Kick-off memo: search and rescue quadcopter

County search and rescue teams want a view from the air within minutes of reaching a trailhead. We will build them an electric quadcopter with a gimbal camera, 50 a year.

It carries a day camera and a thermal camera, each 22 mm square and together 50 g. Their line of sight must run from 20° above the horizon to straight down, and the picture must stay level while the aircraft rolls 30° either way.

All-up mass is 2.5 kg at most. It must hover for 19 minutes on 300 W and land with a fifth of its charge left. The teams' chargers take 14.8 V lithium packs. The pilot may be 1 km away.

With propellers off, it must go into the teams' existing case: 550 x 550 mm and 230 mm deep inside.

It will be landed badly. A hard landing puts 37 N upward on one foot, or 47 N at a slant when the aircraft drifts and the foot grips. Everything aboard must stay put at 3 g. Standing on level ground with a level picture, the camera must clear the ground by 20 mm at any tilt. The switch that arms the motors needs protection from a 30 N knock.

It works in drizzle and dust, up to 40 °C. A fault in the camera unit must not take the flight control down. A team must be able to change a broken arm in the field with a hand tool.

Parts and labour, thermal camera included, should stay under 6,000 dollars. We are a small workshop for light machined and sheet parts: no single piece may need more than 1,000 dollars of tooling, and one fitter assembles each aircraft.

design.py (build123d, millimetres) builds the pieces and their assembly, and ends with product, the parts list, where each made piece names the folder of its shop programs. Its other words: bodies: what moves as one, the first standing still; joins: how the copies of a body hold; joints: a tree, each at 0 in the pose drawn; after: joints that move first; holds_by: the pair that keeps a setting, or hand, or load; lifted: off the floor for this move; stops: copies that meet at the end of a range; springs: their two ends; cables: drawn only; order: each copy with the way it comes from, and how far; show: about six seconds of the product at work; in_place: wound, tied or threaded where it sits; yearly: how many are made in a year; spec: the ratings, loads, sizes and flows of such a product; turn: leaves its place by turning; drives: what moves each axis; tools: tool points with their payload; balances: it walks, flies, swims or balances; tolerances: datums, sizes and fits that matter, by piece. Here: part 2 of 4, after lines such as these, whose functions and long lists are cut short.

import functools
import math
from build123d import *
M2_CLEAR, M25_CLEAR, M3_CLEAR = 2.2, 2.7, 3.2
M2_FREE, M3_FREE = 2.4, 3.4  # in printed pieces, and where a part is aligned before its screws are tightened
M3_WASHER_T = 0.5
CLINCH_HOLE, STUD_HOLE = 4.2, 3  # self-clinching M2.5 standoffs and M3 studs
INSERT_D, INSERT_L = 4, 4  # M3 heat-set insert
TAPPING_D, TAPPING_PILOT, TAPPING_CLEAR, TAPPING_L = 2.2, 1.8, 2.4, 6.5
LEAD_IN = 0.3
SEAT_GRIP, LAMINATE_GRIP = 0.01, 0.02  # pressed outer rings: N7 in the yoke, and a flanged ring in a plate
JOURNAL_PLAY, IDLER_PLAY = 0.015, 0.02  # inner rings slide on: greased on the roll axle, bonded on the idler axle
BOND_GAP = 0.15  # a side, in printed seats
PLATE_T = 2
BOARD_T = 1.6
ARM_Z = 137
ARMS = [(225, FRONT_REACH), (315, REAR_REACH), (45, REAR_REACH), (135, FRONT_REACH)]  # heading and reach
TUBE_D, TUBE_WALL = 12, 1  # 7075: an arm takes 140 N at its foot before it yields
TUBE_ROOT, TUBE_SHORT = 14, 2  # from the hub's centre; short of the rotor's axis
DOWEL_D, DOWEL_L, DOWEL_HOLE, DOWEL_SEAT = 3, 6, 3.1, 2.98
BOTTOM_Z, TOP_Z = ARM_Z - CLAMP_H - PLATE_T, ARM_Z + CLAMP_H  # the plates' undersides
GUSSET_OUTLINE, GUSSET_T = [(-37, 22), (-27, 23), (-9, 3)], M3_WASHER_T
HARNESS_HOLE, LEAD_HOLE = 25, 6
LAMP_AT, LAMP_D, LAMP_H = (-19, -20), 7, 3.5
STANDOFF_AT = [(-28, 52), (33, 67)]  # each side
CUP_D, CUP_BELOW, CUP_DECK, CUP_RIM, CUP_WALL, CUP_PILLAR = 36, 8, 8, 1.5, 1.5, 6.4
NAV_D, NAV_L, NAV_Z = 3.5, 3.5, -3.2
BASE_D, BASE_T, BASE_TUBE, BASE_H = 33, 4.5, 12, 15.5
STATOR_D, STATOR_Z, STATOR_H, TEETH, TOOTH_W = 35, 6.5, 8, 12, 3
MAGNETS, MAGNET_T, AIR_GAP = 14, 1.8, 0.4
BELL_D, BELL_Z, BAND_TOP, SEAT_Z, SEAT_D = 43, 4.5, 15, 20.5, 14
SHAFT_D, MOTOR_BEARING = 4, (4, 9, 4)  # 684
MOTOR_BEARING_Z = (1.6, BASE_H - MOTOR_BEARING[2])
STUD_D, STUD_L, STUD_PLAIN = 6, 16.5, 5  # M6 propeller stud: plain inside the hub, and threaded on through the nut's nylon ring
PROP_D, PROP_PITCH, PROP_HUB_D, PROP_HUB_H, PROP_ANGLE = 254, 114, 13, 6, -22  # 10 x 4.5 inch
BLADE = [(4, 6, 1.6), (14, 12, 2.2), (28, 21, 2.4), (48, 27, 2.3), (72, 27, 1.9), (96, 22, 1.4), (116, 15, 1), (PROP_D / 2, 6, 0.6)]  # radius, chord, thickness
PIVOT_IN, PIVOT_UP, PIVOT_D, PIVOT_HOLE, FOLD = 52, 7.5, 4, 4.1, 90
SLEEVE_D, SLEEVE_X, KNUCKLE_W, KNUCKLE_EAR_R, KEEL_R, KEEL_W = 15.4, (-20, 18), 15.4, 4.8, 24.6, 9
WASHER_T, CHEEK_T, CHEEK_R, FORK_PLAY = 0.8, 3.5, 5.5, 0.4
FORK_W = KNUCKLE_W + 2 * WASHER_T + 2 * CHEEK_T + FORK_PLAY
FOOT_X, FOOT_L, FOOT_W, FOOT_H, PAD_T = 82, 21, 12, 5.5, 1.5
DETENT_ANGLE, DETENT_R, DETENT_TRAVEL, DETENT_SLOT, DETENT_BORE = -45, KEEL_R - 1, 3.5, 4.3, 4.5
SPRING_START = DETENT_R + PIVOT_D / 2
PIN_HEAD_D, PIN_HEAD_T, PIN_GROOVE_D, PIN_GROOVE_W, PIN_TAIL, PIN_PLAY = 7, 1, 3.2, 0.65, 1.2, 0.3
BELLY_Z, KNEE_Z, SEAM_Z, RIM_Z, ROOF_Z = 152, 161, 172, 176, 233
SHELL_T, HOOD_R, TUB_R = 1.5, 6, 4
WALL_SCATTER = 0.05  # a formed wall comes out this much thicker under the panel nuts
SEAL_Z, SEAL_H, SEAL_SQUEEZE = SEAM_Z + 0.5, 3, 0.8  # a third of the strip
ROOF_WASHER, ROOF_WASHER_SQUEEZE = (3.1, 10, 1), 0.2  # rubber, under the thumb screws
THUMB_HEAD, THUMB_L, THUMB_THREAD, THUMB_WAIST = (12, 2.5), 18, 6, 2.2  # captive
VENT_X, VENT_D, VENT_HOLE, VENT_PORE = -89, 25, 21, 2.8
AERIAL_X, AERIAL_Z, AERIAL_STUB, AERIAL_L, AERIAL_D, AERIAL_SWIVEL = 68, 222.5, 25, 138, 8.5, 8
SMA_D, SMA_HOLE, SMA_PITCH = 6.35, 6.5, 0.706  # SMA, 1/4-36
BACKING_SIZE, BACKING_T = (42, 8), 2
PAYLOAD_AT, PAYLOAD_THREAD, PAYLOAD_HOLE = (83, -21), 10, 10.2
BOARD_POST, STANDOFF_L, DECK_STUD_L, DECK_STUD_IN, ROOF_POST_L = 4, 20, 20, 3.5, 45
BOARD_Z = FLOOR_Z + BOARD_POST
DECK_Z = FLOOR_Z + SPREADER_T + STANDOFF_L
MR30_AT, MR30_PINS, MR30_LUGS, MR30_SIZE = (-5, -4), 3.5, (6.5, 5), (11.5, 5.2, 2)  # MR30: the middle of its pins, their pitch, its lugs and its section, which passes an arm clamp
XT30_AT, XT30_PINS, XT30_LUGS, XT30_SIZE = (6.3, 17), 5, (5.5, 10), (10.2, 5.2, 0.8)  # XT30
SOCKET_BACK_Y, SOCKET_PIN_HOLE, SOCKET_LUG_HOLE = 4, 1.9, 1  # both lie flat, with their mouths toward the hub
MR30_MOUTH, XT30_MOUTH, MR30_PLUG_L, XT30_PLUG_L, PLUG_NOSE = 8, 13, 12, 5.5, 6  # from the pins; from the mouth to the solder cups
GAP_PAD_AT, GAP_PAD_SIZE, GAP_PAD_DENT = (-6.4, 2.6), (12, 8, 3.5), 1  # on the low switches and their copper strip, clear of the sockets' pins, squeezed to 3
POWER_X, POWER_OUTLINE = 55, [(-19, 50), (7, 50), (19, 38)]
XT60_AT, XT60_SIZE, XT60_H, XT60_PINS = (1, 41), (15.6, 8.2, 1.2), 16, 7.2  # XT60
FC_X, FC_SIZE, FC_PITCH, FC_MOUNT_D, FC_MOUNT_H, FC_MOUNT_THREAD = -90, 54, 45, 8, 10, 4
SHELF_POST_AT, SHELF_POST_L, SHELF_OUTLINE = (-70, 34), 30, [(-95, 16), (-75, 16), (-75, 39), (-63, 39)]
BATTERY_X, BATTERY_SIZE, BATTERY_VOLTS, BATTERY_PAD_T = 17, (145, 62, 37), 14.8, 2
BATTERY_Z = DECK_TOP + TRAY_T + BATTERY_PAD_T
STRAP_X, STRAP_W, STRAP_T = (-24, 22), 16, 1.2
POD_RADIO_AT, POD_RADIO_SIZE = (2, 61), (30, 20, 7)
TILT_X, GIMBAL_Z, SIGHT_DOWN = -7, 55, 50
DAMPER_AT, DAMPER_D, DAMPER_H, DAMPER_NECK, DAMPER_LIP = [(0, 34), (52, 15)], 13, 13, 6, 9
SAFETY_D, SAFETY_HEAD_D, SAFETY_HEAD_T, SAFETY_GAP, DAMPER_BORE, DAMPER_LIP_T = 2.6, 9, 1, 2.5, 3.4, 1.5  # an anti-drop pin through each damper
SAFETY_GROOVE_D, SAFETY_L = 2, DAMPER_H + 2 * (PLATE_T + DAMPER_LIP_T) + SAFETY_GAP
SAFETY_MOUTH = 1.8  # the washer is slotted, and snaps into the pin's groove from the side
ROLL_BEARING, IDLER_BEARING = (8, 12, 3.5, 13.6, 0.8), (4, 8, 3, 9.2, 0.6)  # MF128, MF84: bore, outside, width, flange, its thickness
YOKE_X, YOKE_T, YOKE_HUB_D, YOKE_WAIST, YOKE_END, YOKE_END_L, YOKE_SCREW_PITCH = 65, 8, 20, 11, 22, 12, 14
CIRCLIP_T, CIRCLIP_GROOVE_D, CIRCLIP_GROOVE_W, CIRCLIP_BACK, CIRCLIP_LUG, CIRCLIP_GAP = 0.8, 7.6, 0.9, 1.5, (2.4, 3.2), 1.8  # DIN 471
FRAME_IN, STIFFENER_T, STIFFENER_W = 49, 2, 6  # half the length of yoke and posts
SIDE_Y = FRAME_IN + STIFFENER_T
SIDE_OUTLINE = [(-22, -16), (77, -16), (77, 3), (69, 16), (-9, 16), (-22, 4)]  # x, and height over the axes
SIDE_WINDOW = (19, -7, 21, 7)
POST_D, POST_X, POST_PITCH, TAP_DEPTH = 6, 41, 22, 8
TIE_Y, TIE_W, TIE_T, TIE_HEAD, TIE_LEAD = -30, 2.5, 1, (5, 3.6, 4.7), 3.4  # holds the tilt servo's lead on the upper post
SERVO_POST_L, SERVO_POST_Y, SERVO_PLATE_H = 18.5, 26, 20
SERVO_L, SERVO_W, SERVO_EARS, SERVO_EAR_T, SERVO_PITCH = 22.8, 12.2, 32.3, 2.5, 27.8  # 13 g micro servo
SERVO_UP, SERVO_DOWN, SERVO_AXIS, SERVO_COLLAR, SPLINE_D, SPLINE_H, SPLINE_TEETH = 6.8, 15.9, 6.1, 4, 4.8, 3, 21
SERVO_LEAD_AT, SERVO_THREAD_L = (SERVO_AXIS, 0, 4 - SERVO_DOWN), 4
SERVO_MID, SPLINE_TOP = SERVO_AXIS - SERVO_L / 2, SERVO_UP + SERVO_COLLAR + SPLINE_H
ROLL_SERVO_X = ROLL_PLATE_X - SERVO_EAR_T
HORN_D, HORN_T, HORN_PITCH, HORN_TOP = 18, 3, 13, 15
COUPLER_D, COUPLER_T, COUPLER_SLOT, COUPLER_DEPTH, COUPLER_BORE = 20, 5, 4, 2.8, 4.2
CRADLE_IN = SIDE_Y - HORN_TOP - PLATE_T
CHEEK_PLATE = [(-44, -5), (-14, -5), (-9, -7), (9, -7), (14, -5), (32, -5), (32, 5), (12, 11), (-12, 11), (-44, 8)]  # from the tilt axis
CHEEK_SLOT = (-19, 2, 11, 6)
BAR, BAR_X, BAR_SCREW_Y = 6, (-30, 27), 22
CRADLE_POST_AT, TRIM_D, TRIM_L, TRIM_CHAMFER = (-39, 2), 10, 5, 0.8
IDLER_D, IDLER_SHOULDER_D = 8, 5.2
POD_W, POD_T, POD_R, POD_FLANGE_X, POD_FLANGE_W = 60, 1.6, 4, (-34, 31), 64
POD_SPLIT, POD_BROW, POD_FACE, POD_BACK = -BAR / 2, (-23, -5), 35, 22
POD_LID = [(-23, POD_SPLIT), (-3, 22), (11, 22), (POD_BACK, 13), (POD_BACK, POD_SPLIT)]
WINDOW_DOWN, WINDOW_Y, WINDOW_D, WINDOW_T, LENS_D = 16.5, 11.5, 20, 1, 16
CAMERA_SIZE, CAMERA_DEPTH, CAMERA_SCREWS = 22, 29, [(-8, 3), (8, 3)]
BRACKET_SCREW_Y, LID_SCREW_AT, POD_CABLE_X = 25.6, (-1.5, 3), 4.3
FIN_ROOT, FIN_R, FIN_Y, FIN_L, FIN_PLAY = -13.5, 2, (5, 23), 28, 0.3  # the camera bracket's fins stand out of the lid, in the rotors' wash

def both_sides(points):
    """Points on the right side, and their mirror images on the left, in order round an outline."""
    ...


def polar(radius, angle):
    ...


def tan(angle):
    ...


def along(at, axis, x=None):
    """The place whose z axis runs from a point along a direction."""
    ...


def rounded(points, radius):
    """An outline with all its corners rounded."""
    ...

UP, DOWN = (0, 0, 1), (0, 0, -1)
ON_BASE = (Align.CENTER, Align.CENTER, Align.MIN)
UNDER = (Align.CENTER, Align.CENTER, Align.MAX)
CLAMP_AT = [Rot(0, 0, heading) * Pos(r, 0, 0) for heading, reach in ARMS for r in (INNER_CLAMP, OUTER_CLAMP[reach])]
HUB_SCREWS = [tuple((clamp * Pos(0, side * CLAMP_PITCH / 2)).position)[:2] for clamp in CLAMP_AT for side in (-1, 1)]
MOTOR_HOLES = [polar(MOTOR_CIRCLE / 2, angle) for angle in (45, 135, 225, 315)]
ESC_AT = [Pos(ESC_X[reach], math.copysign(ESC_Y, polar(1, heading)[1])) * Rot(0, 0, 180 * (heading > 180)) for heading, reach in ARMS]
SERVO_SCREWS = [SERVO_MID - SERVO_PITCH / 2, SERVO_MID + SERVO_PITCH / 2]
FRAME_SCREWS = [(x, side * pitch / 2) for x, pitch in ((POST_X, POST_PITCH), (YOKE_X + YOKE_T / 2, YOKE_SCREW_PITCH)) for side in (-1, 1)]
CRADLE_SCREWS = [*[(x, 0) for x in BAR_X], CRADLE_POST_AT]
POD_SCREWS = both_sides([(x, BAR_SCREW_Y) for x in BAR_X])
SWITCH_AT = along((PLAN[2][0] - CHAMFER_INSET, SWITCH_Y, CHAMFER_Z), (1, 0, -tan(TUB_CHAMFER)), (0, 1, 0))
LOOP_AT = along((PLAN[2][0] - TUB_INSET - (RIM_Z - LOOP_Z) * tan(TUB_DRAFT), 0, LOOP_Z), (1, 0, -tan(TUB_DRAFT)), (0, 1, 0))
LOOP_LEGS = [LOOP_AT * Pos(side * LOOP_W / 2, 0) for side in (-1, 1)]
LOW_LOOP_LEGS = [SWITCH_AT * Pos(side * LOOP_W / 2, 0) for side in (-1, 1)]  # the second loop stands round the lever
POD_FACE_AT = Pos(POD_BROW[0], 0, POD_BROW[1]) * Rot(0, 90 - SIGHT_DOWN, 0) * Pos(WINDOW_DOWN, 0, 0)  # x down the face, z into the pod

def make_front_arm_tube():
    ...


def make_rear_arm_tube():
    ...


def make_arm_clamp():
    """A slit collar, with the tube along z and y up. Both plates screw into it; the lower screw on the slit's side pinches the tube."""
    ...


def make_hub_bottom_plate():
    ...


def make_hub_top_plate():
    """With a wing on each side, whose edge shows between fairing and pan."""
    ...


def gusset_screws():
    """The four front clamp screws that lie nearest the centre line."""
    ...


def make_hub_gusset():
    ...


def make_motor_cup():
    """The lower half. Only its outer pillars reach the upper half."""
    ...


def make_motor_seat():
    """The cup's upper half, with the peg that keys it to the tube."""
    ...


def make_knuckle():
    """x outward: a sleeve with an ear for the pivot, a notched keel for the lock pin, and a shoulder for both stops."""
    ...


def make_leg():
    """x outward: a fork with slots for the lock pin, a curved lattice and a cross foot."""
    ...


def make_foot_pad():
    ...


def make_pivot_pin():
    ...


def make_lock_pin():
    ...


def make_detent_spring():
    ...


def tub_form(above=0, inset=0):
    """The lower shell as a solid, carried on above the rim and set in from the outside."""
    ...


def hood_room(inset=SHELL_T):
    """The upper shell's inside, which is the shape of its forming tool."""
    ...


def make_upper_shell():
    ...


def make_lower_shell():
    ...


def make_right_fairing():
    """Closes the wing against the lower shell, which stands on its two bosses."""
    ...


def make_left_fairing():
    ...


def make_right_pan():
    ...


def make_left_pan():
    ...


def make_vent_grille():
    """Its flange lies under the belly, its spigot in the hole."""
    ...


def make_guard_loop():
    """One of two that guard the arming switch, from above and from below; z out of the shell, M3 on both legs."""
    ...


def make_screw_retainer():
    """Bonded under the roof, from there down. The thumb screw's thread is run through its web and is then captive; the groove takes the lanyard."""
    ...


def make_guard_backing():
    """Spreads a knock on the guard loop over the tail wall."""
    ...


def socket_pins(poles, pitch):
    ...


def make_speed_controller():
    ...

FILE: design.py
def make_roll_coupler():
    """Screwed onto the roll servo's horn; its slot takes the axle's tongue."""
    with BuildPart() as coupler:
        Cylinder(COUPLER_D / 2, COUPLER_T, align=ON_BASE)
        with Locations((0, 0, COUPLER_T)):
            Box(COUPLER_SLOT, COUPLER_D, COUPLER_DEPTH, align=UNDER, mode=Mode.SUBTRACT)
            Hole(COUPLER_BORE / 2)  # for the horn screw's head
            with GridLocations(HORN_PITCH, 0, 2, 1):
                CounterBoreHole(M2_CLEAR / 2, COUPLER_BORE / 2, COUPLER_T - COUPLER_DEPTH)
    return coupler.part


def make_roll_yoke():
    """x across the aircraft, z along the roll axis."""
    inner = FRAME_IN - YOKE_END_L
    with BuildPart() as yoke:
        with BuildSketch() as outline:
            Rectangle(2 * FRAME_IN, YOKE_WAIST)
            Circle(YOKE_HUB_D / 2)
            with GridLocations(FRAME_IN + inner, 0, 2, 1):
                Rectangle(YOKE_END_L, YOKE_END)
            fillet(outline.vertices().filter_by(lambda v: abs(abs(v.Y) - YOKE_WAIST / 2) < 0.01), 4.5)
            Circle((ROLL_BEARING[1] - SEAT_GRIP) / 2, mode=Mode.SUBTRACT)
            with GridLocations(2 * SERVO_POST_Y, 0, 2, 1):
                Circle(M3_CLEAR / 2, mode=Mode.SUBTRACT)
        extrude(amount=YOKE_T)
        chamfer(yoke.edges().filter_by(GeomType.CIRCLE).filter_by(lambda e: abs(e.radius - ROLL_BEARING[1] / 2) < 0.1), LEAD_IN)
        with Locations(*[along((end * FRAME_IN, side * YOKE_SCREW_PITCH / 2, YOKE_T / 2), (end, 0, 0)) for end in (-1, 1) for side in (-1, 1)]):
            Hole(3 / 2, TAP_DEPTH)  # M3
    return yoke.part


def servo_window(turn=1):
    """A micro servo's window and ear holes, round its output."""
    with BuildSketch() as window:
        with Locations((turn * SERVO_MID, 0)):
            RectangleRounded(SERVO_L + 0.5, SERVO_W + 0.5, 1.2)
        with Locations(*[(turn * x, 0) for x in SERVO_SCREWS]):
            Circle(M2_FREE / 2)
    return window.sketch


def side_plate(openings):
    with BuildPart() as plate:
        with BuildSketch():
            add(rounded(SIDE_OUTLINE, 3))
            with Locations(*FRAME_SCREWS):
                Circle(M3_CLEAR / 2, mode=Mode.SUBTRACT)
            add(openings, mode=Mode.SUBTRACT)
        extrude(amount=PLATE_T)
    return plate.part


def make_servo_side_plate():
    with BuildSketch() as openings:
        with Locations((TILT_X, 0)):
            add(servo_window(-1))
    return side_plate(openings.sketch)


def make_idler_side_plate():
    with BuildSketch() as openings:
        with Locations((TILT_X, 0)):
            Circle((IDLER_BEARING[1] - LAMINATE_GRIP) / 2)
        with Locations(SIDE_WINDOW[:2]):
            RectangleRounded(*SIDE_WINDOW[2:], 2)
    return side_plate(openings.sketch)


def make_side_stiffener():
    """Ties the two posts to the yoke's end."""
    low_post, high_post, low_yoke, high_yoke = FRAME_SCREWS
    with BuildPart() as stiffener:
        with BuildSketch():
            for a, b in ((low_post, high_post), (high_post, low_yoke), (low_yoke, high_yoke)):
                SlotArc(Edge.make_line((*a, 0), (*b, 0)), STIFFENER_W)
            with Locations(*FRAME_SCREWS):
                Circle(4)
                Circle(M3_CLEAR / 2, mode=Mode.SUBTRACT)
        extrude(amount=STIFFENER_T)
    return stiffener.part


def post(length):
    """A round post along z, tapped M3 at both ends, or right through if it is short."""
    with BuildPart() as bar:
        Cylinder(POST_D / 2, length, align=ON_BASE)
        with Locations(along((0, 0, 0), DOWN), (0, 0, length)):
            Hole(3 / 2, TAP_DEPTH)
    return bar.part


def make_frame_post():
    return post(2 * FRAME_IN)


def make_servo_post():
    return post(SERVO_POST_L)


def make_cradle_post():
    return post(2 * CRADLE_IN)


def make_roll_servo_plate():
    with BuildPart() as plate:
        with BuildSketch():
            RectangleRounded(2 * SERVO_POST_Y + 9, SERVO_PLATE_H, 4)
            add(servo_window(), mode=Mode.SUBTRACT)
            with GridLocations(2 * SERVO_POST_Y, 0, 2, 1):
                Circle(M3_CLEAR / 2, mode=Mode.SUBTRACT)
        extrude(amount=PLATE_T)
    return plate.part


def cheek(holes):
    with BuildPart() as plate:
        with BuildSketch():
            add(rounded(CHEEK_PLATE, 3))
            with Locations(*CRADLE_SCREWS):
                Circle(M3_CLEAR / 2, mode=Mode.SUBTRACT)
            with Locations(CHEEK_SLOT[:2]):
                SlotOverall(*CHEEK_SLOT[2:], mode=Mode.SUBTRACT)
            for x, d in holes:
                with Locations((x, 0)):
                    Circle(d / 2, mode=Mode.SUBTRACT)
        extrude(amount=PLATE_T)
    return plate.part


def make_drive_cheek():
    return cheek([(0, 5), (-HORN_PITCH / 2, M2_CLEAR), (HORN_PITCH / 2, M2_CLEAR)])


def make_idler_cheek():
    return cheek([(0, M3_CLEAR)])


def make_cradle_bar():
    """Along y, tapped M3 in both ends for the cheeks and M2 across for the pod."""
    with BuildPart() as bar:
        Box(BAR, 2 * CRADLE_IN, BAR)
        with Locations(*[along((0, end * CRADLE_IN, 0), (0, end, 0)) for end in (-1, 1)]):
            Hole(3 / 2, TAP_DEPTH)
        with GridLocations(0, 2 * BAR_SCREW_Y, 1, 2):
            Hole(2 / 2)
    return bar.part


def make_trim_weight():
    with BuildPart() as weight:
        Cylinder(TRIM_D / 2, TRIM_L, align=ON_BASE)
        chamfer(weight.edges().group_by(Axis.Z)[-1], TRIM_CHAMFER)
        Hole(M3_CLEAR / 2)
    return weight.part


def idler_axle_profile():
    """Radius and z, from the cheek to the bearing's inner ring and through it."""
    shoulder = SIDE_Y - IDLER_BEARING[4] - CRADLE_IN - PLATE_T
    r, end = (IDLER_BEARING[0] - IDLER_PLAY) / 2, shoulder + IDLER_BEARING[2] + 2 * LEAD_IN
    return [(IDLER_D / 2, 0), (IDLER_D / 2, shoulder - 3), (IDLER_SHOULDER_D / 2, shoulder - 1), (IDLER_SHOULDER_D / 2, shoulder), (r, shoulder), (r, end - LEAD_IN), (r - LEAD_IN, end)]


def make_idler_axle():
    profile = idler_axle_profile()
    with BuildPart() as axle:
        with BuildSketch(Plane.XZ):
            add(rounded([(0, 0), *profile, (0, profile[-1][1])], 0))
        revolve(axis=Axis.Z)
        with Locations(along((0, 0, 0), DOWN)):
            Hole(3 / 2, TAP_DEPTH)  # M3
    return axle.part


def pod_form(profile, inset=0):
    """A side profile drawn across the pod, with rounded edges away from the split."""
    with BuildPart() as form:
        with BuildSketch(Plane.XZ):
            add(profile)
            if inset:
                offset(amount=-inset, kind=Kind.INTERSECTION)
        extrude(amount=POD_W / 2 - inset, both=True)
        fillet(form.edges().filter_by(lambda e: abs(e.center().Y) > POD_W / 2 - inset - 0.1), POD_R - inset)
    return form.part


@functools.cache
def pod_profile():
    """The whole pod's side, from the tilt axis: sloping window face, round chin, back and lid."""
    chin = (POD_BROW[0] + polar(POD_FACE + 3, SIGHT_DOWN - 90)[0], POD_BROW[1] + polar(POD_FACE + 3, SIGHT_DOWN - 90)[1])
    brow = (POD_BROW[0] - 2, POD_BROW[1] + 2 * tan(90 - SIGHT_DOWN))
    with BuildSketch() as profile:
        add(rounded([brow, chin, (POD_BACK, chin[1] + 1), *POD_LID[3:0:-1]], 0))
        fillet(profile.vertices().sort_by(Axis.Y)[1], 12)
        fillet(profile.vertices().filter_by(lambda v: math.dist((v.X, v.Y), chin) < 0.01), 9)
        fillet(profile.vertices().filter_by(lambda v: v.Y > POD_SPLIT or math.dist((v.X, v.Y), brow) < 0.01), POD_R + 0.5)
    return profile.sketch


def make_pod_shell():
    """The pod's lower half, with its flange, two window seats and two posts for the camera bracket and the lid."""
    with BuildPart() as shell:
        add(pod_form(pod_profile()))
        with BuildSketch(Plane.XY.offset(POD_SPLIT)):
            with Locations((sum(POD_FLANGE_X) / 2, 0)):
                RectangleRounded(POD_FLANGE_X[1] - POD_FLANGE_X[0], POD_FLANGE_W, 3)
            with Locations(*POD_SCREWS):
                Circle(M2_FREE / 2, mode=Mode.SUBTRACT)
        extrude(amount=-PLATE_T)
        add(pod_form(pod_profile(), POD_T), mode=Mode.SUBTRACT)
        split(bisect_by=Plane.XY.offset(POD_SPLIT), keep=Keep.BOTTOM)
        with BuildSketch(Plane(POD_FACE_AT).offset(POD_T / 2)):
            with GridLocations(0, 2 * WINDOW_Y, 1, 2):
                Circle(WINDOW_D / 2 + 1.2)
        extrude(amount=POD_T)
        with BuildSketch(Plane(POD_FACE_AT).offset(POD_T / 2)):
            with Locations(*both_sides([(-2.5, BRACKET_SCREW_Y - 0.4)])):
                Rectangle(12, 4)
        extrude(amount=POD_R)
        with BuildSketch(Plane(POD_FACE_AT).offset(POD_R)):
            with Locations(*both_sides([(-2.5, BRACKET_SCREW_Y)])):
                Rectangle(12, 5.2)
        extrude(amount=CAMERA_DEPTH - POD_R)
        with Locations(*[POD_FACE_AT * Pos(0, y) * Rot(180, 0, 0) for y in (-WINDOW_Y, WINDOW_Y)]):
            CounterBoreHole(LENS_D / 2 + 0.25, WINDOW_D / 2 + BOND_GAP, WINDOW_T, 2 * POD_T)
        with Locations(*[POD_FACE_AT * Pos(0, y, CAMERA_DEPTH) for y in (-BRACKET_SCREW_Y, BRACKET_SCREW_Y)]):
            Hole(TAPPING_PILOT / 2, TAPPING_L - 1)
        with Locations(*[along((LID_SCREW_AT[0], side * BRACKET_SCREW_Y, LID_SCREW_AT[1]), (0, side, 0)) for side in (-1, 1)]):
            Cylinder(TAPPING_PILOT / 2, 6, mode=Mode.SUBTRACT)
    return shell.part


def make_pod_lid():
    with BuildPart() as lid:
        add(pod_form(pod_profile()))
        add(pod_form(pod_profile(), POD_T), mode=Mode.SUBTRACT)
        split(bisect_by=Plane.XY.offset(POD_SPLIT), keep=Keep.TOP)
        with Locations(along((LID_SCREW_AT[0], 0, LID_SCREW_AT[1]), (0, 1, 0))):
            Cylinder(TAPPING_CLEAR / 2, 2 * POD_W, mode=Mode.SUBTRACT)
        with Locations((POD_CABLE_X, 0, POD_LID[1][1])):
            Hole(LEAD_HOLE / 2, 2 * POD_T)
        with BuildSketch(Plane.XY.offset((POD_FACE_AT * fin_foot()).position.Z - 2 * POD_T)):  # slots for the fins, closed with a bead of silicone
            with Locations(*both_sides([((POD_FACE_AT * fin_foot()).position.X + PLATE_T / 2, sum(FIN_Y) / 2)])):
                Rectangle(PLATE_T + 2 * FIN_PLAY, FIN_Y[1] - FIN_Y[0] + 2 * FIN_PLAY)
        extrude(amount=FIN_L, mode=Mode.SUBTRACT)
    return lid.part


def camera_screws():
    return [(x, side * (WINDOW_Y + y)) for side in (-1, 1) for x, y in CAMERA_SCREWS]


def fin_foot(depth=CAMERA_DEPTH):
    """Where the fins' bend ends, on their front face, with z out of their back: they stand upright in the pod."""
    return Pos(FIN_ROOT, 0, depth + PLATE_T + FIN_R) * Rot(0, SIGHT_DOWN, 0) * Pos(0, 0, -FIN_R - PLATE_T)


def bracket_base():
    """The part of the camera bracket that lies on the cameras' backs."""
    with BuildSketch() as base:
        add(rounded(both_sides([(-CAMERA_SIZE / 2, FIN_Y[1]), (-4, BRACKET_SCREW_Y + 2.6), (4, BRACKET_SCREW_Y + 2.6), (CAMERA_SIZE / 2, 20)]), 0))
        with Locations(*both_sides([(FIN_ROOT, sum(FIN_Y) / 2)])):
            Rectangle(-FIN_ROOT - CAMERA_SIZE / 2, FIN_Y[1] - FIN_Y[0], align=(Align.MIN, Align.CENTER))
        with Locations(*camera_screws()):
            Circle(M2_CLEAR / 2, mode=Mode.SUBTRACT)
        with GridLocations(0, 2 * BRACKET_SCREW_Y, 1, 2):
            Circle(TAPPING_CLEAR / 2, mode=Mode.SUBTRACT)
    return base.sketch


def fins(start):
    """Both fins in the flat, toward -x from where they start."""
    with BuildSketch() as pair:
        with Locations(*both_sides([(start, sum(FIN_Y) / 2)])):
            Rectangle(FIN_L, FIN_Y[1] - FIN_Y[0], align=(Align.MAX, Align.CENTER))
        fillet(pair.vertices().group_by(Axis.X)[0], 3)
    return pair.sketch


def make_camera_bracket():
    """Heat sink of both cameras, which lie on it in thermal paste: their 2.2 W warm it 14 K in flight and 26 K on the ground."""
    with BuildPart() as bracket:
        extrude(bracket_base(), amount=PLATE_T)
        revolve(bracket.faces().group_by(Axis.X)[0], Axis((FIN_ROOT, 0, PLATE_T + FIN_R), (0, 1, 0)), SIGHT_DOWN)
        with BuildSketch(Plane(fin_foot(0))):
            add(fins(0))
        extrude(amount=PLATE_T)
    return bracket.part


# ---- Bought: motor and propeller ----
def ring(bore, outside, height):
    with BuildPart() as part:
        with BuildSketch():
            Circle(outside / 2)
            Circle(bore / 2, mode=Mode.SUBTRACT)
        extrude(amount=height)
    return part.part


def make_motor_base():
    with BuildPart() as base:
        with BuildSketch():
            Circle(BASE_D / 2)
            with PolarLocations(11, 4):  # windows for air and leads
                RectangleRounded(8, 8.5, 2.5, mode=Mode.SUBTRACT)
            with Locations(*MOTOR_HOLES):
                Circle(3 / 2, mode=Mode.SUBTRACT)
        extrude(amount=BASE_T)
        Cylinder(BASE_TUBE / 2, BASE_H, align=ON_BASE)
        Hole(MOTOR_BEARING[1] / 2 - 0.6)
        Cylinder(MOTOR_BEARING[1] / 2, MOTOR_BEARING_Z[0] + MOTOR_BEARING[2], align=ON_BASE, mode=Mode.SUBTRACT)
        with Locations((0, 0, BASE_H)):
            Hole(MOTOR_BEARING[1] / 2, MOTOR_BEARING[2])
    return base.part


def make_motor_stator():
    with BuildPart() as stator:
        with BuildSketch(Plane.XY.offset(STATOR_Z)):
            Circle(STATOR_D / 2)
            Circle(STATOR_D / 2 - 1.2, mode=Mode.SUBTRACT)
            with PolarLocations(STATOR_D / 2, TEETH, 180 / TEETH):
                Rectangle(4, 1.8, mode=Mode.SUBTRACT)
            with PolarLocations(12, TEETH):
                Rectangle(9.4, TOOTH_W)
            Circle(8.5)
            Circle(BASE_TUBE / 2, mode=Mode.SUBTRACT)
        extrude(amount=STATOR_H)
    return stator.part


def make_motor_windings():
    """A coil on each tooth, and the ring of links under them."""
    middle = STATOR_Z + STATOR_H / 2
    with BuildPart() as windings:
        for k in range(TEETH):
            with BuildSketch(Plane(Rot(0, 0, k * 360 / TEETH) * along((10, 0, middle), (1, 0, 0), (0, 1, 0)))):
                RectangleRounded(5, STATOR_H + 2.4, 1.3)
                Rectangle(TOOTH_W, STATOR_H, mode=Mode.SUBTRACT)
            extrude(amount=5.6)
        with Locations((0, 0, STATOR_Z - 1.4)):
            add(ring(19, 22, 1))
    return windings.part


def make_motor_magnet_ring():
    bore = STATOR_D / 2 + AIR_GAP
    with BuildPart() as magnets:
        with BuildSketch(Plane.XY.offset(STATOR_Z - 0.5)):
            Circle(bore + MAGNET_T)
            Circle(bore, mode=Mode.SUBTRACT)
            with PolarLocations(bore + MAGNET_T / 2, MAGNETS):
                Rectangle(2 * MAGNET_T, 1.6, mode=Mode.SUBTRACT)
        extrude(amount=STATOR_H + 0.5)
        with Locations((0, 0, BELL_Z)):
            add(ring(2 * (bore + MAGNET_T), BELL_D, BAND_TOP - BELL_Z))
    return magnets.part


def make_motor_bell():
    r, inside = BELL_D / 2, STATOR_D / 2 + AIR_GAP + MAGNET_T
    with BuildPart() as bell:
        with BuildSketch(Plane.XZ):
            add(rounded([(SHAFT_D / 2, BASE_H), (2.8, BASE_H), (2.8, BASE_H + 1), (6, BASE_H + 2), (inside - 1.7, BASE_H + 1), (inside, BAND_TOP), (r, BAND_TOP), (r - 2.5, BAND_TOP + 2.8), (SEAT_D / 2, SEAT_Z - 1.2),
                         (SEAT_D / 2, SEAT_Z), (STUD_D / 2, SEAT_Z), (STUD_D / 2, SEAT_Z + STUD_L - 0.6), (STUD_D / 2 - 0.6, SEAT_Z + STUD_L), (0, SEAT_Z + STUD_L), (0, SEAT_Z), (SHAFT_D / 2, SEAT_Z)], 0))
        revolve(axis=Axis.Z)
        with BuildSketch(Plane.XY.offset(BAND_TOP)):  # six spokes
            with PolarLocations(13, 6):
                add(rounded([(-4.5, -2.5), (4, -6.5), (4, 6.5), (-4.5, 2.5)], 1.5))
        extrude(amount=SEAT_Z - BAND_TOP, mode=Mode.SUBTRACT)
    return bell.part


def make_motor_shaft():
    with BuildPart() as shaft:
        with Locations((0, 0, 0.3)):
            Cylinder(SHAFT_D / 2, SEAT_Z - 0.3, align=ON_BASE)
        with Locations((0, 0, MOTOR_BEARING_Z[0] - 0.6)):
            add(ring(PIN_GROOVE_D, 2 * SHAFT_D, 0.6), mode=Mode.SUBTRACT)
    return shaft.part


def propeller(hand):
    """Two blades; hand 1 turns counterclockwise seen from above."""
    sections = []
    for radius, chord, thick in BLADE:
        angle = min(math.degrees(math.atan2(PROP_PITCH, 2 * math.pi * radius)), 27)
        with BuildSketch(Plane.YZ.offset(radius)) as section:
            with BuildLine():
                nose, tail = (hand * 0.42 * chord, 0), (-hand * 0.58 * chord, 0)
                Spline(nose, (hand * 0.33 * chord, 0.5 * thick), (hand * 0.08 * chord, 0.8 * thick), (-hand * 0.28 * chord, 0.55 * thick), tail)
                Spline(nose, (hand * 0.33 * chord, -0.2 * thick), (hand * 0.08 * chord, -0.2 * thick), (-hand * 0.28 * chord, -0.1 * thick), tail)
            make_face()
        sections.append(Pos(0, 0, PROP_HUB_H / 2 + 0.8) * section.sketch.rotate(Axis.X, hand * angle))
    with BuildPart() as blade:
        loft(sections)
    with BuildPart() as prop:
        Cylinder(PROP_HUB_D / 2, PROP_HUB_H, align=ON_BASE)
        with PolarLocations(0, 2):
            add(blade.part)
        Hole(STUD_D / 2 + 0.03)
    return prop.part


# ---- Bought: gimbal ----
def make_servo_case():
    """Ears on z = 0, output along z, the longer end toward -x."""
    with BuildPart() as case:
        with BuildSketch(Plane.XY.offset(-SERVO_DOWN)):
            with Locations((SERVO_MID, 0)):
                RectangleRounded(SERVO_L, SERVO_W, 1.2)
        extrude(amount=SERVO_DOWN + SERVO_UP)
        for z in (3.6, -10.2):  # seams of lid and floor
            with BuildSketch(Plane.XY.offset(z)):
                with Locations((SERVO_MID, 0)):
                    Rectangle(SERVO_EARS, SERVO_EARS)
                    RectangleRounded(SERVO_L - 0.5, SERVO_W - 0.5, 1, mode=Mode.SUBTRACT)
            extrude(amount=0.25, mode=Mode.SUBTRACT)
        with BuildSketch():
            with Locations((SERVO_MID, 0)):
                RectangleRounded(SERVO_EARS, SERVO_W, 1)
            with Locations(*[(x, 0) for x in SERVO_SCREWS]):
                Circle(2 / 2, mode=Mode.SUBTRACT)
        extrude(amount=SERVO_EAR_T)
        with BuildSketch(Plane.XY.offset(SERVO_UP)):  # gear covers
            Circle(5.8)
            with Locations((-6.6, 0)):
                Circle(2.8)
        extrude(amount=SERVO_COLLAR)
        with Locations((0, 0, SERVO_UP + SERVO_COLLAR)):
            Hole(SPLINE_D / 2 + 0.2, 2)
    return case.part


def make_servo_output():
    with BuildPart() as output:
        with Locations((0, 0, SPLINE_TOP)):
            Cylinder(SPLINE_D / 2, SPLINE_H + 2, align=UNDER)
            with PolarLocations(SPLINE_D / 2, SPLINE_TEETH):
                Box(0.1 * SPLINE_D, 1.3 * SPLINE_D / SPLINE_TEETH, SPLINE_H - 0.4, align=UNDER, mode=Mode.SUBTRACT)
            Hole(2 / 2, SERVO_THREAD_L)  # M2
    return output.part


def make_servo_horn():
    """In the servo's coordinates."""
    with BuildPart() as horn:
        with Locations((0, 0, HORN_TOP)):
            Cylinder(HORN_D / 2, HORN_T, align=UNDER)
            Cylinder(4, HORN_TOP - SPLINE_TOP + SPLINE_H - 0.4, align=UNDER)
            Hole(M2_CLEAR / 2)
            with GridLocations(HORN_PITCH, 0, 2, 1):
                Hole(2 / 2)  # M2
        Cylinder(SPLINE_D / 2, SPLINE_TOP, align=ON_BASE, mode=Mode.SUBTRACT)
    return horn.part


def inner_ring(bore, outside, width, *flange):
    return ring(bore, bore + 0.32 * (outside - bore), width)


def outer_ring(bore, outside, width, flange_d=0, flange_t=0):
    """With its shields; a flange lies on z = 0."""
    inside = bore + 0.32 * (outside - bore) + 0.1
    with BuildPart() as outer:
        with Locations((0, 0, 0.3)):
            add(ring(inside, outside, width - 0.6))
        add(ring(outside - 0.3 * (outside - bore), outside, width))
        if flange_d:
            add(ring(outside - 0.3 * (outside - bore), flange_d, flange_t))
    return outer.part


def make_damper():
    """A hollow ball between two necks, from the lower plate's top."""
    neck, lip, bore = DAMPER_NECK / 2, DAMPER_LIP / 2, DAMPER_BORE / 2
    with BuildPart() as damper:
        with BuildSketch(Plane.XZ):
            with BuildLine():
                Polyline((lip, 0), (neck, 0), (neck, -PLATE_T), (lip, -PLATE_T), (lip - 0.8, -PLATE_T - DAMPER_LIP_T), (bore, -PLATE_T - DAMPER_LIP_T), (bore, 1.5))
                ThreePointArc((bore, 1.5), (DAMPER_D / 2 - 2, DAMPER_H / 2), (bore, DAMPER_H - 1.5))
                top = DAMPER_H + PLATE_T
                Polyline((bore, DAMPER_H - 1.5), (bore, top + DAMPER_LIP_T), (lip - 0.8, top + DAMPER_LIP_T), (lip, top), (neck, top), (neck, DAMPER_H), (lip, DAMPER_H))
                ThreePointArc((lip, DAMPER_H), (DAMPER_D / 2, DAMPER_H / 2), (lip, 0))
            make_face()
        revolve(axis=Axis.Z)
    return damper.part


def make_safety_pin():
    """From the underside of its head. Its collar plugs the damper's upper neck; its washer hangs clear of the lower, and is wider than the plate's hole."""
    r, collar, groove = SAFETY_D / 2, -PLATE_T - DAMPER_LIP_T, -SAFETY_L - SAFETY_HEAD_T
    with BuildPart() as pin:
        with BuildSketch(Plane.XZ):
            add(rounded([(0, SAFETY_HEAD_T), (SAFETY_HEAD_D / 2, SAFETY_HEAD_T), (SAFETY_HEAD_D / 2, 0), (DAMPER_BORE / 2, 0), (DAMPER_BORE / 2, collar), (r, collar - 1), (r, -SAFETY_L), (SAFETY_GROOVE_D / 2, -SAFETY_L),
                         (SAFETY_GROOVE_D / 2, groove), (r, groove), (r - 0.6, groove - 2), (0, groove - 2)], 0))
        revolve(axis=Axis.Z)
    return pin.part


def camera(side, body_depth):
    """From the pod's face inward: lens barrel, then the body, tapped M2 behind."""
    with BuildPart() as module:
        with BuildSketch(Plane.XY.offset(CAMERA_DEPTH)):
            RectangleRounded(CAMERA_SIZE, CAMERA_SIZE, 2)
        extrude(amount=-body_depth)
        with Locations((0, 0, WINDOW_T + 0.5)):
            Cylinder(LENS_D / 2, CAMERA_DEPTH - body_depth, align=ON_BASE)
            Cone(LENS_D / 2 - 1.5, 3, 2, align=ON_BASE, mode=Mode.SUBTRACT)
        with Locations(*[(x, side * y, CAMERA_DEPTH) for x, y in CAMERA_SCREWS]):
            Hole(2 / 2, 4)
    return module.part


def disc(d, height):
    with BuildPart() as part:
        Cylinder(d / 2, height, align=ON_BASE)
    return part.part

# ---- Bought: electrics ----
def module(size, radius=1.5, tapped=()):
    """A closed electronic unit, standing on z = 0."""
    with BuildPart() as unit:
        Box(*size, align=ON_BASE)
        fillet(unit.edges().filter_by(Axis.Z), radius)
        for x in tapped:
            with Locations(along((x, 0, 0), DOWN)):
                Hole(3 / 2, 5)  # M3
    return unit.part


def make_gap_pad():
    """One half is drawn as the switches dent it."""
    length, width, thickness = GAP_PAD_SIZE
    with BuildPart() as pad:
        Box(length, width, thickness, align=ON_BASE)
        with Locations((0, 0, thickness)):
            Box(length, width, GAP_PAD_DENT, align=(Align.CENTER, Align.MAX, Align.MAX), mode=Mode.SUBTRACT)
    return pad.part


def make_battery():
    with BuildPart() as pack:
        Box(*BATTERY_SIZE, align=ON_BASE)
        fillet(pack.edges().filter_by(Axis.X), 3)
    return pack.part


def make_battery_strap():
    """Round the battery and the deck, from the deck's underside."""
    height = BATTERY_Z + BATTERY_SIZE[2] - DECK_Z
    with BuildPart() as strap:
        with BuildSketch(Plane.YZ):
            with Locations((0, height / 2)):
                RectangleRounded(BATTERY_SIZE[1] + 2 * STRAP_T, height + 2 * STRAP_T, 0.5 + STRAP_T)
                RectangleRounded(BATTERY_SIZE[1], height, 0.5, mode=Mode.SUBTRACT)
        extrude(amount=STRAP_W / 2, both=True)
    return strap.part


def keyed_outline(size, inset=0):
    """The section of an XT or MR housing, by its width, height and corner radius. Its chamfered end, at -x, is the minus pole."""
    x, y, key = size[0] / 2 - inset, size[1] / 2 - inset, 0.3 * size[1]
    with BuildSketch() as outline:
        Polygon(*both_sides([(-x, y - key), (key - x, y), (x, y)]), align=None)
        fillet(outline.vertices().group_by(Axis.X)[-1], size[2] - inset)
    return outline.sketch


def make_battery_socket():
    with BuildPart() as socket:
        extrude(keyed_outline(XT60_SIZE), amount=XT60_H)
        with BuildSketch(Plane.XY.offset(XT60_H)):
            add(keyed_outline(XT60_SIZE, 0.9))
        extrude(amount=-8, mode=Mode.SUBTRACT)
        with GridLocations(XT60_PINS, 0, 2, 1):
            with Locations((0, 0, XT60_H - 8)):
                Cylinder(1.75, 7, align=ON_BASE)
            Cylinder(2.15, BOARD_T + 1, align=UNDER)
    return socket.part


def make_battery_plug():
    """From the socket's mouth."""
    with BuildPart() as plug:
        extrude(keyed_outline(XT60_SIZE), amount=12)
        extrude(keyed_outline(XT60_SIZE, 0.95), amount=-7.5)
        with GridLocations(XT60_PINS, 0, 2, 1):
            Cylinder(1.75, 7.5, align=UNDER, mode=Mode.SUBTRACT)
    return plug.part


def flat_socket(size, poles, pitch, lugs, mouth, hollow):
    """On the board's top, from the middle of its bent pins; its mouth, hollow or with a nose, looks toward -y."""
    height = size[1] / 2
    with BuildPart() as socket:
        with BuildSketch(Plane.XZ.offset(SOCKET_BACK_Y)):
            with Locations((0, height)):
                add(keyed_outline(size))
        extrude(amount=mouth - SOCKET_BACK_Y)
        with BuildSketch(Plane.XZ.offset(mouth)):
            with Locations((0, height)):
                add(keyed_outline(size, 0.6 if hollow else 0.65))
        extrude(amount=-PLUG_NOSE if hollow else PLUG_NOSE, mode=Mode.SUBTRACT if hollow else Mode.ADD)
        for x in socket_pins(poles, pitch):
            with Locations((x, 0.9, height)):
                Box(1.8, SOCKET_BACK_Y + 1.4, 1.8, align=(Align.CENTER, Align.MAX, Align.CENTER))
                with Locations((0, -0.9)):
                    Cylinder(0.85, height + BOARD_T + 1, align=UNDER)
        with Locations(*[(side * lugs[0], -lugs[1]) for side in (-1, 1)]):
            Box(1.4, 2, 1, align=ON_BASE)
            Cylinder(0.4, BOARD_T + 1, align=UNDER)
        with Locations((0, -lugs[1], height / 2)):
            for side in (-1, 1):
                with Locations((side * (size[0] / 2 + lugs[0] - 0.4) / 2, 0)):
                    Box(lugs[0] - size[0] / 2 + 0.8, 2, height)
    return socket.part


def flat_plug(size, length, hollow):
    """From its socket's mouth, along z."""
    with BuildPart() as plug:
        extrude(keyed_outline(size), amount=length)
        extrude(keyed_outline(size, 0.6 if hollow else 0.65), amount=PLUG_NOSE if hollow else -PLUG_NOSE, mode=Mode.SUBTRACT if hollow else Mode.ADD)
    return plug.part


def make_aerial_jack():
    """SMA bulkhead jack; the shell's outer face is z = 0."""
    with BuildPart() as jack:
        with BuildSketch(Plane.XY.offset(-SHELL_T)):
            RegularPolygon(4, 6, major_radius=False)
        extrude(amount=-2)
        with Locations((0, 0, -SHELL_T)):
            Cylinder(SMA_D / 2, 9, align=ON_BASE)
            Cylinder(2, 5, align=UNDER)
    return jack.part


def make_aerial():
    """Right-angle dipole: coupling and stub along z, the rod along -y."""
    with BuildPart() as aerial:
        with Locations((0, 0, 2.2)):
            Cylinder(AERIAL_D / 2 + 0.3, 8, align=ON_BASE)
            Cylinder(AERIAL_D / 2 - 0.5, AERIAL_STUB - 2.2, align=ON_BASE)
            Cylinder(SMA_D / 2, 9 - SHELL_T - 2.2, align=ON_BASE, mode=Mode.SUBTRACT)
        with BuildSketch(Plane.XY.offset(AERIAL_STUB)) as rod:
            add(rounded([(0, 7), (0, -AERIAL_L), (AERIAL_D / 2 - 0.4, -AERIAL_L), (AERIAL_D / 2 + 0.3, 7)], 0))
            fillet(rod.vertices().filter_by(lambda v: v.X > 1), 3)
        revolve(axis=Axis((0, 0, AERIAL_STUB), (0, 1, 0)))
    return aerial.part


def make_arming_switch():
    """M6 toggle switch, whose sleeve is pulled out of a notch before it can be thrown; the panel's outer face is z = 0."""
    with BuildPart() as switch:
        with Locations((0, 0, -SHELL_T)):
            Box(13, 8, 10, align=UNDER)
            Cylinder(3, 7.5, align=ON_BASE)
        with Locations((0, 0, -SHELL_T - 10)):
            with GridLocations(4.7, 0, 3, 1):
                Box(0.8, 2, 3, align=UNDER)
        with Locations(along((0, 0, 5), (0, 0.1, 1))):
            Cylinder(1.3, 13, align=ON_BASE)
            with Locations((0, 0, 2)):
                Cone(2.2, 1.7, 11, align=ON_BASE)
    return switch.part


def make_payload_socket():
    """Round panel socket; the belly's outer face is z = 0, and z points out."""
    with BuildPart() as socket:
        Cylinder(PAYLOAD_THREAD / 2 + 1.5, 1.5, align=ON_BASE)
        Cylinder(PAYLOAD_THREAD / 2, 7, align=UNDER)
        with Locations((0, 0, 1.5)):
            Hole(3.5, 6)
    return socket.part


def make_payload_plug():
    with BuildPart() as plug:
        with BuildSketch(Plane.XY.offset(1.5)):
            RectangleRounded(19, 11, 2.5)
        extrude(amount=9)
        fillet(plug.edges().group_by(Axis.Z)[-1], 1.5)
        with Locations((0, 0, 1.5)):
            Cylinder(3.5, 5.5, align=UNDER)
    return plug.part


def lamp(d, height):
    with BuildPart() as lens:
        Cylinder(d / 2, height, align=ON_BASE)
        fillet(lens.edges().group_by(Axis.Z)[-1], 0.35 * d)
    return lens.part


def make_rim_seal():
    """Sponge strip on the lower shell's rim, before the upper shell squeezes it."""
    with BuildPart() as seal:
        add(hood_room(SHELL_T - SEAL_SQUEEZE))
        split(bisect_by=Plane.XY.offset(SEAL_Z), keep=Keep.TOP)
        split(bisect_by=Plane.XY.offset(SEAL_Z + SEAL_H), keep=Keep.BOTTOM)
        add(tub_form(), mode=Mode.SUBTRACT)
    return seal.part


def grommet(hole, bore, outside, lip, wall):
    """The wall's underside is z = 0."""
    with BuildPart() as part:
        with Locations((0, 0, -lip)):
            add(ring(bore, outside, wall + 2 * lip))
        add(ring(hole, 2 * outside, wall), mode=Mode.SUBTRACT)
    return part.part


def make_cable_tie():
    """Round a frame post along z, and a lead that lies on the post toward +y."""
    with BuildPart() as tie:
        with BuildSketch():
            with Locations((0, TIE_LEAD / 2)):
                SlotOverall(POST_D + TIE_LEAD + 2 * TIE_T, POST_D + 2 * TIE_T, rotation=90)
                SlotOverall(POST_D + TIE_LEAD, POST_D, rotation=90, mode=Mode.SUBTRACT)
        extrude(amount=TIE_W / 2, both=True)
        with Locations((0, -(POST_D + TIE_T) / 2, 0)):
            Box(*TIE_HEAD, align=(Align.CENTER, Align.MAX, Align.CENTER))
    return tie.part


def make_soft_mount():
    with BuildPart() as mount:
        Cylinder(FC_MOUNT_D / 2, FC_MOUNT_H, align=ON_BASE)
        with Locations(along((0, 0, 0), DOWN), (0, 0, FC_MOUNT_H)):
            Hole(3 / 2, FC_MOUNT_THREAD)  # M3
    return mount.part


# ---- Bought: fasteners. A screw's head bears on z = 0; nuts stand on it ----
@functools.cache
def screw(kind, d, length):
    head_d, head_h, key = {("button", 2.5): (4.7, 1.4, 1.5), ("button", 3): (5.7, 1.65, 2), ("cap", 2): (3.8, 2, 1.5), ("tapping", TAPPING_D): (4.2, 1.8, 1.3), ("countersunk", 3): (6.72, 0, 2)}[kind, d]
    head = {"button": [(d / 2, 0), (head_d / 2, 0), (head_d / 2, 0.25), (0.42 * head_d, 0.55 * head_h), (0.24 * head_d, head_h)],
            "countersunk": [(d / 2, (d - head_d) / 2), (head_d / 2, 0)]}.get(kind, [(d / 2, 0), (head_d / 2, 0), (head_d / 2, head_h - 0.3), (head_d / 2 - 0.3, head_h)])
    with BuildPart() as part:
        with BuildSketch(Plane.XZ):
            add(rounded([(0, -length), (0.38 * d, -length), (d / 2, 0.12 * d - length), *head, (0, head_h)], 0))
        revolve(axis=Axis.Z)
        with BuildSketch(Plane.XY.offset(head_h)):
            RegularPolygon(key / 2, 6, major_radius=False)
        extrude(amount=-0.55 * key, mode=Mode.SUBTRACT)
    return part.part


def make_thumb_screw():
    """Threaded at its tip only."""
    with BuildPart() as part:
        Cylinder(THUMB_HEAD[0] / 2, THUMB_HEAD[1], align=ON_BASE)
        chamfer(part.edges().group_by(Axis.Z)[-1], LEAD_IN)
        Cylinder(THUMB_WAIST / 2, THUMB_L, align=UNDER)
        with Locations((0, 0, -THUMB_L)):
            Cylinder(3 / 2, THUMB_THREAD, align=ON_BASE)
        chamfer(part.edges().group_by(Axis.Z)[0], 0.36)
    return part.part


@functools.cache
def nut(d, flats, height, collar=0):
    with BuildPart() as part:
        with BuildSketch():
            RegularPolygon(flats / 2, 6, major_radius=False)
        extrude(amount=height)
        if collar:
            Cylinder(0.46 * flats, height + collar, align=ON_BASE)
        Hole(d / 2)
    return part.part


def hex_standoff(length, stud=0):
    """M3, 5.5 across flats, with a stud below or tapped at both ends."""
    with BuildPart() as standoff:
        with BuildSketch():
            RegularPolygon(5.5 / 2, 6, major_radius=False)
        extrude(amount=length)
        with Locations((0, 0, length)):
            Hole(3 / 2, TAP_DEPTH)
        if stud:
            Cylinder(3 / 2, stud, align=UNDER)
        else:
            Cylinder(3 / 2, TAP_DEPTH, align=ON_BASE, mode=Mode.SUBTRACT)
    return standoff.part


def clip(groove, outside, thickness, mouth):
    with BuildPart() as part:
        with BuildSketch():
            Circle(outside / 2)
            Circle(groove / 2, mode=Mode.SUBTRACT)
            Rectangle(outside, mouth, align=(Align.MIN, Align.CENTER), mode=Mode.SUBTRACT)
        extrude(amount=thickness)
    return part.part


def make_circlip():
    """In its groove, with the gap toward -y."""
    r, (width, height) = CIRCLIP_GROOVE_D / 2, CIRCLIP_LUG
    with BuildPart() as circlip:
        with BuildSketch():
            with Locations((0, 0.2 * CIRCLIP_BACK)):
                Circle(r + 0.8 * CIRCLIP_BACK)
            Rectangle(CIRCLIP_GAP + 2 * width, r + height, align=(Align.CENTER, Align.MAX))
            Circle(r + height, mode=Mode.INTERSECT)
            Circle(r, mode=Mode.SUBTRACT)
            Rectangle(CIRCLIP_GAP, 2 * (r + height), align=(Align.CENTER, Align.MAX), mode=Mode.SUBTRACT)
            with Locations(*[(side * (CIRCLIP_GAP + width) / 2, -r - height / 2) for side in (-1, 1)]):  # for the pliers
                Circle(width / 4, mode=Mode.SUBTRACT)
        extrude(amount=CIRCLIP_T)
    return circlip.part


def make_deck_stud():
    """A set screw, from its top face."""
    with BuildPart() as stud:
        Cylinder(3 / 2, DECK_STUD_L, align=UNDER)
        chamfer(stud.edges().group_by(Axis.Z)[0], 0.36)
        with BuildSketch():
            RegularPolygon(1.5 / 2, 6, major_radius=False)
        extrude(amount=-2, mode=Mode.SUBTRACT)
    return stud.part


def make_clinch_stud():
    with BuildPart() as stud:
        Cylinder(STUD_HOLE / 2, 8, align=ON_BASE)
        chamfer(stud.edges().group_by(Axis.Z)[-1], 0.36)
    return stud.part


def make_insert():
    with BuildPart() as insert:
        Cylinder(INSERT_D / 2, INSERT_L, align=UNDER)
        Hole(3 / 2)
    return insert.part


def make_dowel():
    with BuildPart() as dowel:
        Cylinder(DOWEL_D / 2, DOWEL_L, align=ON_BASE)
        chamfer(dowel.edges().filter_by(GeomType.CIRCLE), LEAD_IN)
    return dowel.part


# ---- Places ----
def sideways(x, y, z):
    """For a plate that stands along the aircraft: its +y face passes through the point."""
    return along((x, y, z), (0, -1, 0), (1, 0, 0))


def across(x):
    """For what lies on the roll axis, with z toward the tail."""
    return along((x, 0, GIMBAL_Z), (1, 0, 0), (0, 1, 0))


FLIP = Rot(180, 0, 0)
ARM_AT = [Rot(0, 0, heading) * Pos(0, 0, ARM_Z) for heading, _ in ARMS]
CUP_AT = [arm * Pos(reach, 0, 0) for arm, (_, reach) in zip(ARM_AT, ARMS)]
MOTOR_AT = [cup * Pos(0, 0, CUP_DECK) for cup in CUP_AT]
PROP_AT = [motor * Pos(0, 0, SEAT_Z) * Rot(0, 0, PROP_ANGLE - heading) for motor, (heading, _) in zip(MOTOR_AT, ARMS)]
PIVOT_AT = [cup * Pos(-PIVOT_IN, 0, 0) for cup in CUP_AT]
HINGE_AT = [pivot * Pos(0, 0, PIVOT_UP) for pivot in PIVOT_AT]
DETENT_AT = [hinge * Rot(0, 90 - DETENT_ANGLE, 0) for hinge in HINGE_AT]
PIN_AT = [hinge * along((0, FORK_W / 2, 0), (0, 1, 0), (0, 0, -1)) for hinge in HINGE_AT]
LOCK_AT = [detent * along((0, FORK_W / 2, DETENT_R), (0, 1, 0), (0, 0, 1)) for detent in DETENT_AT]
SLIT_SIDE = [-1, -1, 1, -1, -1, 1, 1, 1]  # each pinch screw is reached from below, past the damper plate
PAD_Z = BOARD_Z + BOARD_T
MOTOR_SOCKET_AT, SUPPLY_SOCKET_AT = ([esc * Pos(*at, PAD_Z) for esc in ESC_AT] for at in (MR30_AT, XT30_AT))
MOTOR_PLUG_AT = [socket * along((0, -MR30_MOUTH, MR30_SIZE[1] / 2), (0, -1, 0), (1, 0, 0)) for socket in MOTOR_SOCKET_AT]
SUPPLY_PLUG_AT = [socket * along((0, -XT30_MOUTH, XT30_SIZE[1] / 2), (0, -1, 0), (1, 0, 0)) for socket in SUPPLY_SOCKET_AT]
SAFETY_AT = [Pos(*p, BOTTOM_Z + PLATE_T + DAMPER_LIP_T) for p in both_sides(DAMPER_AT)]
TILT_AT = Pos(TILT_X, 0, GIMBAL_Z)
SIGHT_AT = TILT_AT * POD_FACE_AT
BRACKET_TOP = SIGHT_AT * Pos(0, 0, CAMERA_DEPTH + PLATE_T)
SERVO_AT = [across(ROLL_SERVO_X), along((TILT_X, -SIDE_Y, GIMBAL_Z), (0, 1, 0), (-1, 0, 0))]
SERVO_CLAMPED = list(zip(SERVO_AT, (0, -PLATE_T)))  # the roll servo's plate lies over its ears, the tilt servo's under them
ROLL_BEARING_AT = [across(YOKE_X - ROLL_BEARING[4]), across(YOKE_X + YOKE_T + ROLL_BEARING[4]) * FLIP]
IDLER_BEARING_AT = along((TILT_X, SIDE_Y - IDLER_BEARING[4], GIMBAL_Z), (0, 1, 0))
PAYLOAD_PLACE = along((*PAYLOAD_AT, BELLY_Z), DOWN, (1, 0, 0))
SOCKET_AT = Pos(POWER_X + XT60_AT[0], XT60_AT[1], PAD_Z)
CHEEK_OUT = CRADLE_IN + PLATE_T

if __name__ == "__main__":
    front_tube, rear_tube, clamp, cup, knuckle, leg = make_front_arm_tube(), make_rear_arm_tube(), make_arm_clamp(), make_motor_cup(), make_knuckle(), make_leg()
    seat, pad, pin, lock_pin, spring, dowel = make_motor_seat(), make_foot_pad(), make_pivot_pin(), make_lock_pin(), make_detent_spring(), make_dowel()
    base, stator, windings, magnets, bell, shaft = make_motor_base(), make_motor_stator(), make_motor_windings(), make_motor_magnet_ring(), make_motor_bell(), make_motor_shaft()
    motor_inner, motor_outer, roll_inner, roll_outer = inner_ring(*MOTOR_BEARING), outer_ring(*MOTOR_BEARING), inner_ring(*ROLL_BEARING), outer_ring(*ROLL_BEARING)
    clockwise, counterclockwise, prop_washer, thrust_washer = propeller(-1), propeller(1), ring(6.4, 12, 1.6), ring(4.3, 9, WASHER_T)
    e_clip, nav_lamp, insert, clinch_stud, board_post = clip(PIN_GROOVE_D, 7, 0.6, 2.6), lamp(NAV_D, NAV_L), make_insert(), make_clinch_stud(), ring(2.5, CLINCH_HOLE, BOARD_POST)
    standoff, roof_post, shelf_post, soft_mount = hex_standoff(STANDOFF_L), hex_standoff(ROOF_POST_L, 6), hex_standoff(SHELF_POST_L), make_soft_mount()
    controller, strap, damper, servo_case, servo_output = make_speed_controller(), make_battery_strap(), make_damper(), make_servo_case(), make_servo_output()
    stiffener, frame_post, servo_post, bar, locknut, washer = make_side_stiffener(), make_frame_post(), make_servo_post(), make_cradle_bar(), nut(3, 5.5, 2.4, 1.6), ring(M3_CLEAR, 7, M3_WASHER_T)
    deck_stud, gap_pad, roof_washer, thumb_screw, retainer = make_deck_stud(), make_gap_pad(), ring(*ROOF_WASHER), make_thumb_screw(), make_screw_retainer()
    motor_socket, motor_plug = flat_socket(MR30_SIZE, 3, MR30_PINS, MR30_LUGS, MR30_MOUTH, False), flat_plug(MR30_SIZE, MR30_PLUG_L, True)
    supply_socket, supply_plug = flat_socket(XT30_SIZE, 2, XT30_PINS, XT30_LUGS, XT30_MOUTH, True), flat_plug(XT30_SIZE, XT30_PLUG_L, False)
    horn, safety_pin, safety_washer = make_servo_horn(), make_safety_pin(), clip(SAFETY_GROOVE_D, SAFETY_HEAD_D, SAFETY_HEAD_T, SAFETY_MOUTH)
    guard_loop = make_guard_loop()
    assembly = Compound(children=[
        Pos(0, 0, BOTTOM_Z) * make_hub_bottom_plate(),  # Hub bottom plate-1
        Pos(0, 0, TOP_Z) * make_hub_top_plate(),  # Hub top plate-1
        Pos(0, 0, BOTTOM_Z - GUSSET_T) * make_hub_gusset(),  # Hub gusset-1
        *[place * along((0, 0, ARM_Z), (side, 0, 0), (0, side, 0)) * clamp for place, side in zip(CLAMP_AT, SLIT_SIDE)],  # Arm clamp
        *[place * Pos(0, 0, ARM_Z + TUBE_D / 2 - TUBE_WALL) * dowel for place in CLAMP_AT[::2]],  # Arm dowel
        *[Pos(*p, TOP_Z + PLATE_T) * screw("button", 3, 6) for p in HUB_SCREWS],  # Hub screw
        *[along((*p, BOTTOM_Z - GUSSET_T * (p in gusset_screws())), DOWN) * screw("button", 3, 12) for p in HUB_SCREWS],  # Clamp screw
        along((*LAMP_AT, BOTTOM_Z), DOWN) * lamp(LAMP_D, LAMP_H),  # Status lamp-1

        *[ARM_AT[k] * Pos(TUBE_ROOT, 0, 0) * front_tube for k in (0, 3)],  # Front arm tube
        *[ARM_AT[k] * Pos(TUBE_ROOT, 0, 0) * rear_tube for k in (1, 2)],  # Rear arm tube
        *[place * cup for place in CUP_AT],  # Motor cup
        *[place * seat for place in CUP_AT],  # Motor seat
        *[place * along((CUP_D / 2 - 2.3, 0, NAV_Z), (1, 0, 0)) * nav_lamp for place in CUP_AT],  # Navigation lamp
        *[place * along((*hole, -CUP_BELOW), DOWN) * screw("countersunk", 3, 20) for place in CUP_AT for hole in MOTOR_HOLES],  # Motor screw
        *[place * base for place in MOTOR_AT],  # Motor base
        *[place * stator for place in MOTOR_AT],  # Motor stator
        *[place * windings for place in MOTOR_AT],  # Motor windings
        *[place * Pos(0, 0, z) * motor_outer for place in MOTOR_AT for z in MOTOR_BEARING_Z],  # Motor bearing outer ring
        *[place * Pos(0, 0, z) * motor_inner for place in MOTOR_AT for z in MOTOR_BEARING_Z],  # Motor bearing inner ring
        *[place * magnets for place in MOTOR_AT],  # Motor magnet ring
        *[place * bell for place in MOTOR_AT],  # Motor bell
        *[place * shaft for place in MOTOR_AT],  # Motor shaft
        *[place * Pos(0, 0, MOTOR_BEARING_Z[0] - 0.6) * e_clip for place in MOTOR_AT],  # Motor clip
        *[place * clockwise for place in PROP_AT[::2]],  # Propeller CW
        *[place * counterclockwise for place in PROP_AT[1::2]],  # Propeller CCW
        *[place * Pos(0, 0, PROP_HUB_H) * prop_washer for place in PROP_AT],  # Propeller washer
        *[place * Pos(0, 0, PROP_HUB_H + 1.6) * nut(6, 10, 5.2, 1.8) for place in PROP_AT],  # Propeller nut

        *[place * knuckle for place in PIVOT_AT],  # Knuckle
        *[place * leg for place in PIVOT_AT],  # Leg
        *[place * Pos(FOOT_X, 0, -ARM_Z) * pad for place in PIVOT_AT],  # Foot pad
        *[place * pin for place in PIN_AT],  # Pivot pin
        *[place * Pos(0, 0, -FORK_W - PIN_PLAY - 0.6) * e_clip for place in PIN_AT],  # Pivot clip
        *[place * along((0, side * KNUCKLE_W / 2, 0), (0, side, 0)) * thrust_washer for place in HINGE_AT for side in (-1, 1)],  # Thrust washer
        *[place * lock_pin for place in LOCK_AT],  # Lock pin
        *[place * Pos(0, 0, -FORK_W - PIN_PLAY - 0.6) * e_clip for place in LOCK_AT],  # Lock clip
        *[place * Pos(0, 0, SPRING_START) * spring for place in DETENT_AT],  # Detent spring

        Pos(0, 0, 0) * make_lower_shell(),  # Lower shell-1
        Pos(0, 0, 0) * make_upper_shell(),  # Upper shell-1
        Pos(0, 0, 0) * make_rim_seal(),  # Rim seal-1
        Pos(0, 0, 0) * make_left_fairing(),  # Left fairing-1
        Pos(0, 0, 0) * make_right_fairing(),  # Right fairing-1
        Pos(0, 0, 0) * make_left_pan(),  # Left pan-1
        Pos(0, 0, 0) * make_right_pan(),  # Right pan-1
        *[Pos(*p, TOP_Z) * insert for p in both_sides(STANDOFF_AT)],  # Insert
        Pos(POD_RADIO_AT[0], -POD_RADIO_AT[1], TOP_Z - POD_RADIO_SIZE[2]) * module(POD_RADIO_SIZE),  # Video transmitter-1
        Pos(*POD_RADIO_AT, TOP_Z - POD_RADIO_SIZE[2]) * module(POD_RADIO_SIZE),  # Command receiver-1
        Pos(VENT_X, 0, BELLY_Z) * make_vent_grille(),  # Vent grille-1
        Pos(0, 0, BELLY_Z) * grommet(HARNESS_HOLE, 19, 31, 2, SHELL_T),  # Grommet-1
        *[place * guard_loop for place in (LOOP_AT, SWITCH_AT)],  # Guard loop
        LOOP_AT * Pos(0, 0, -SHELL_T - BACKING_T) * make_guard_backing(),  # Guard backing-1
        *[place * Pos(0, 0, WALL_SCATTER) * nut(3, 5.5, 2.4) for place in (*LOOP_LEGS, *LOW_LOOP_LEGS)],  # Nut M3
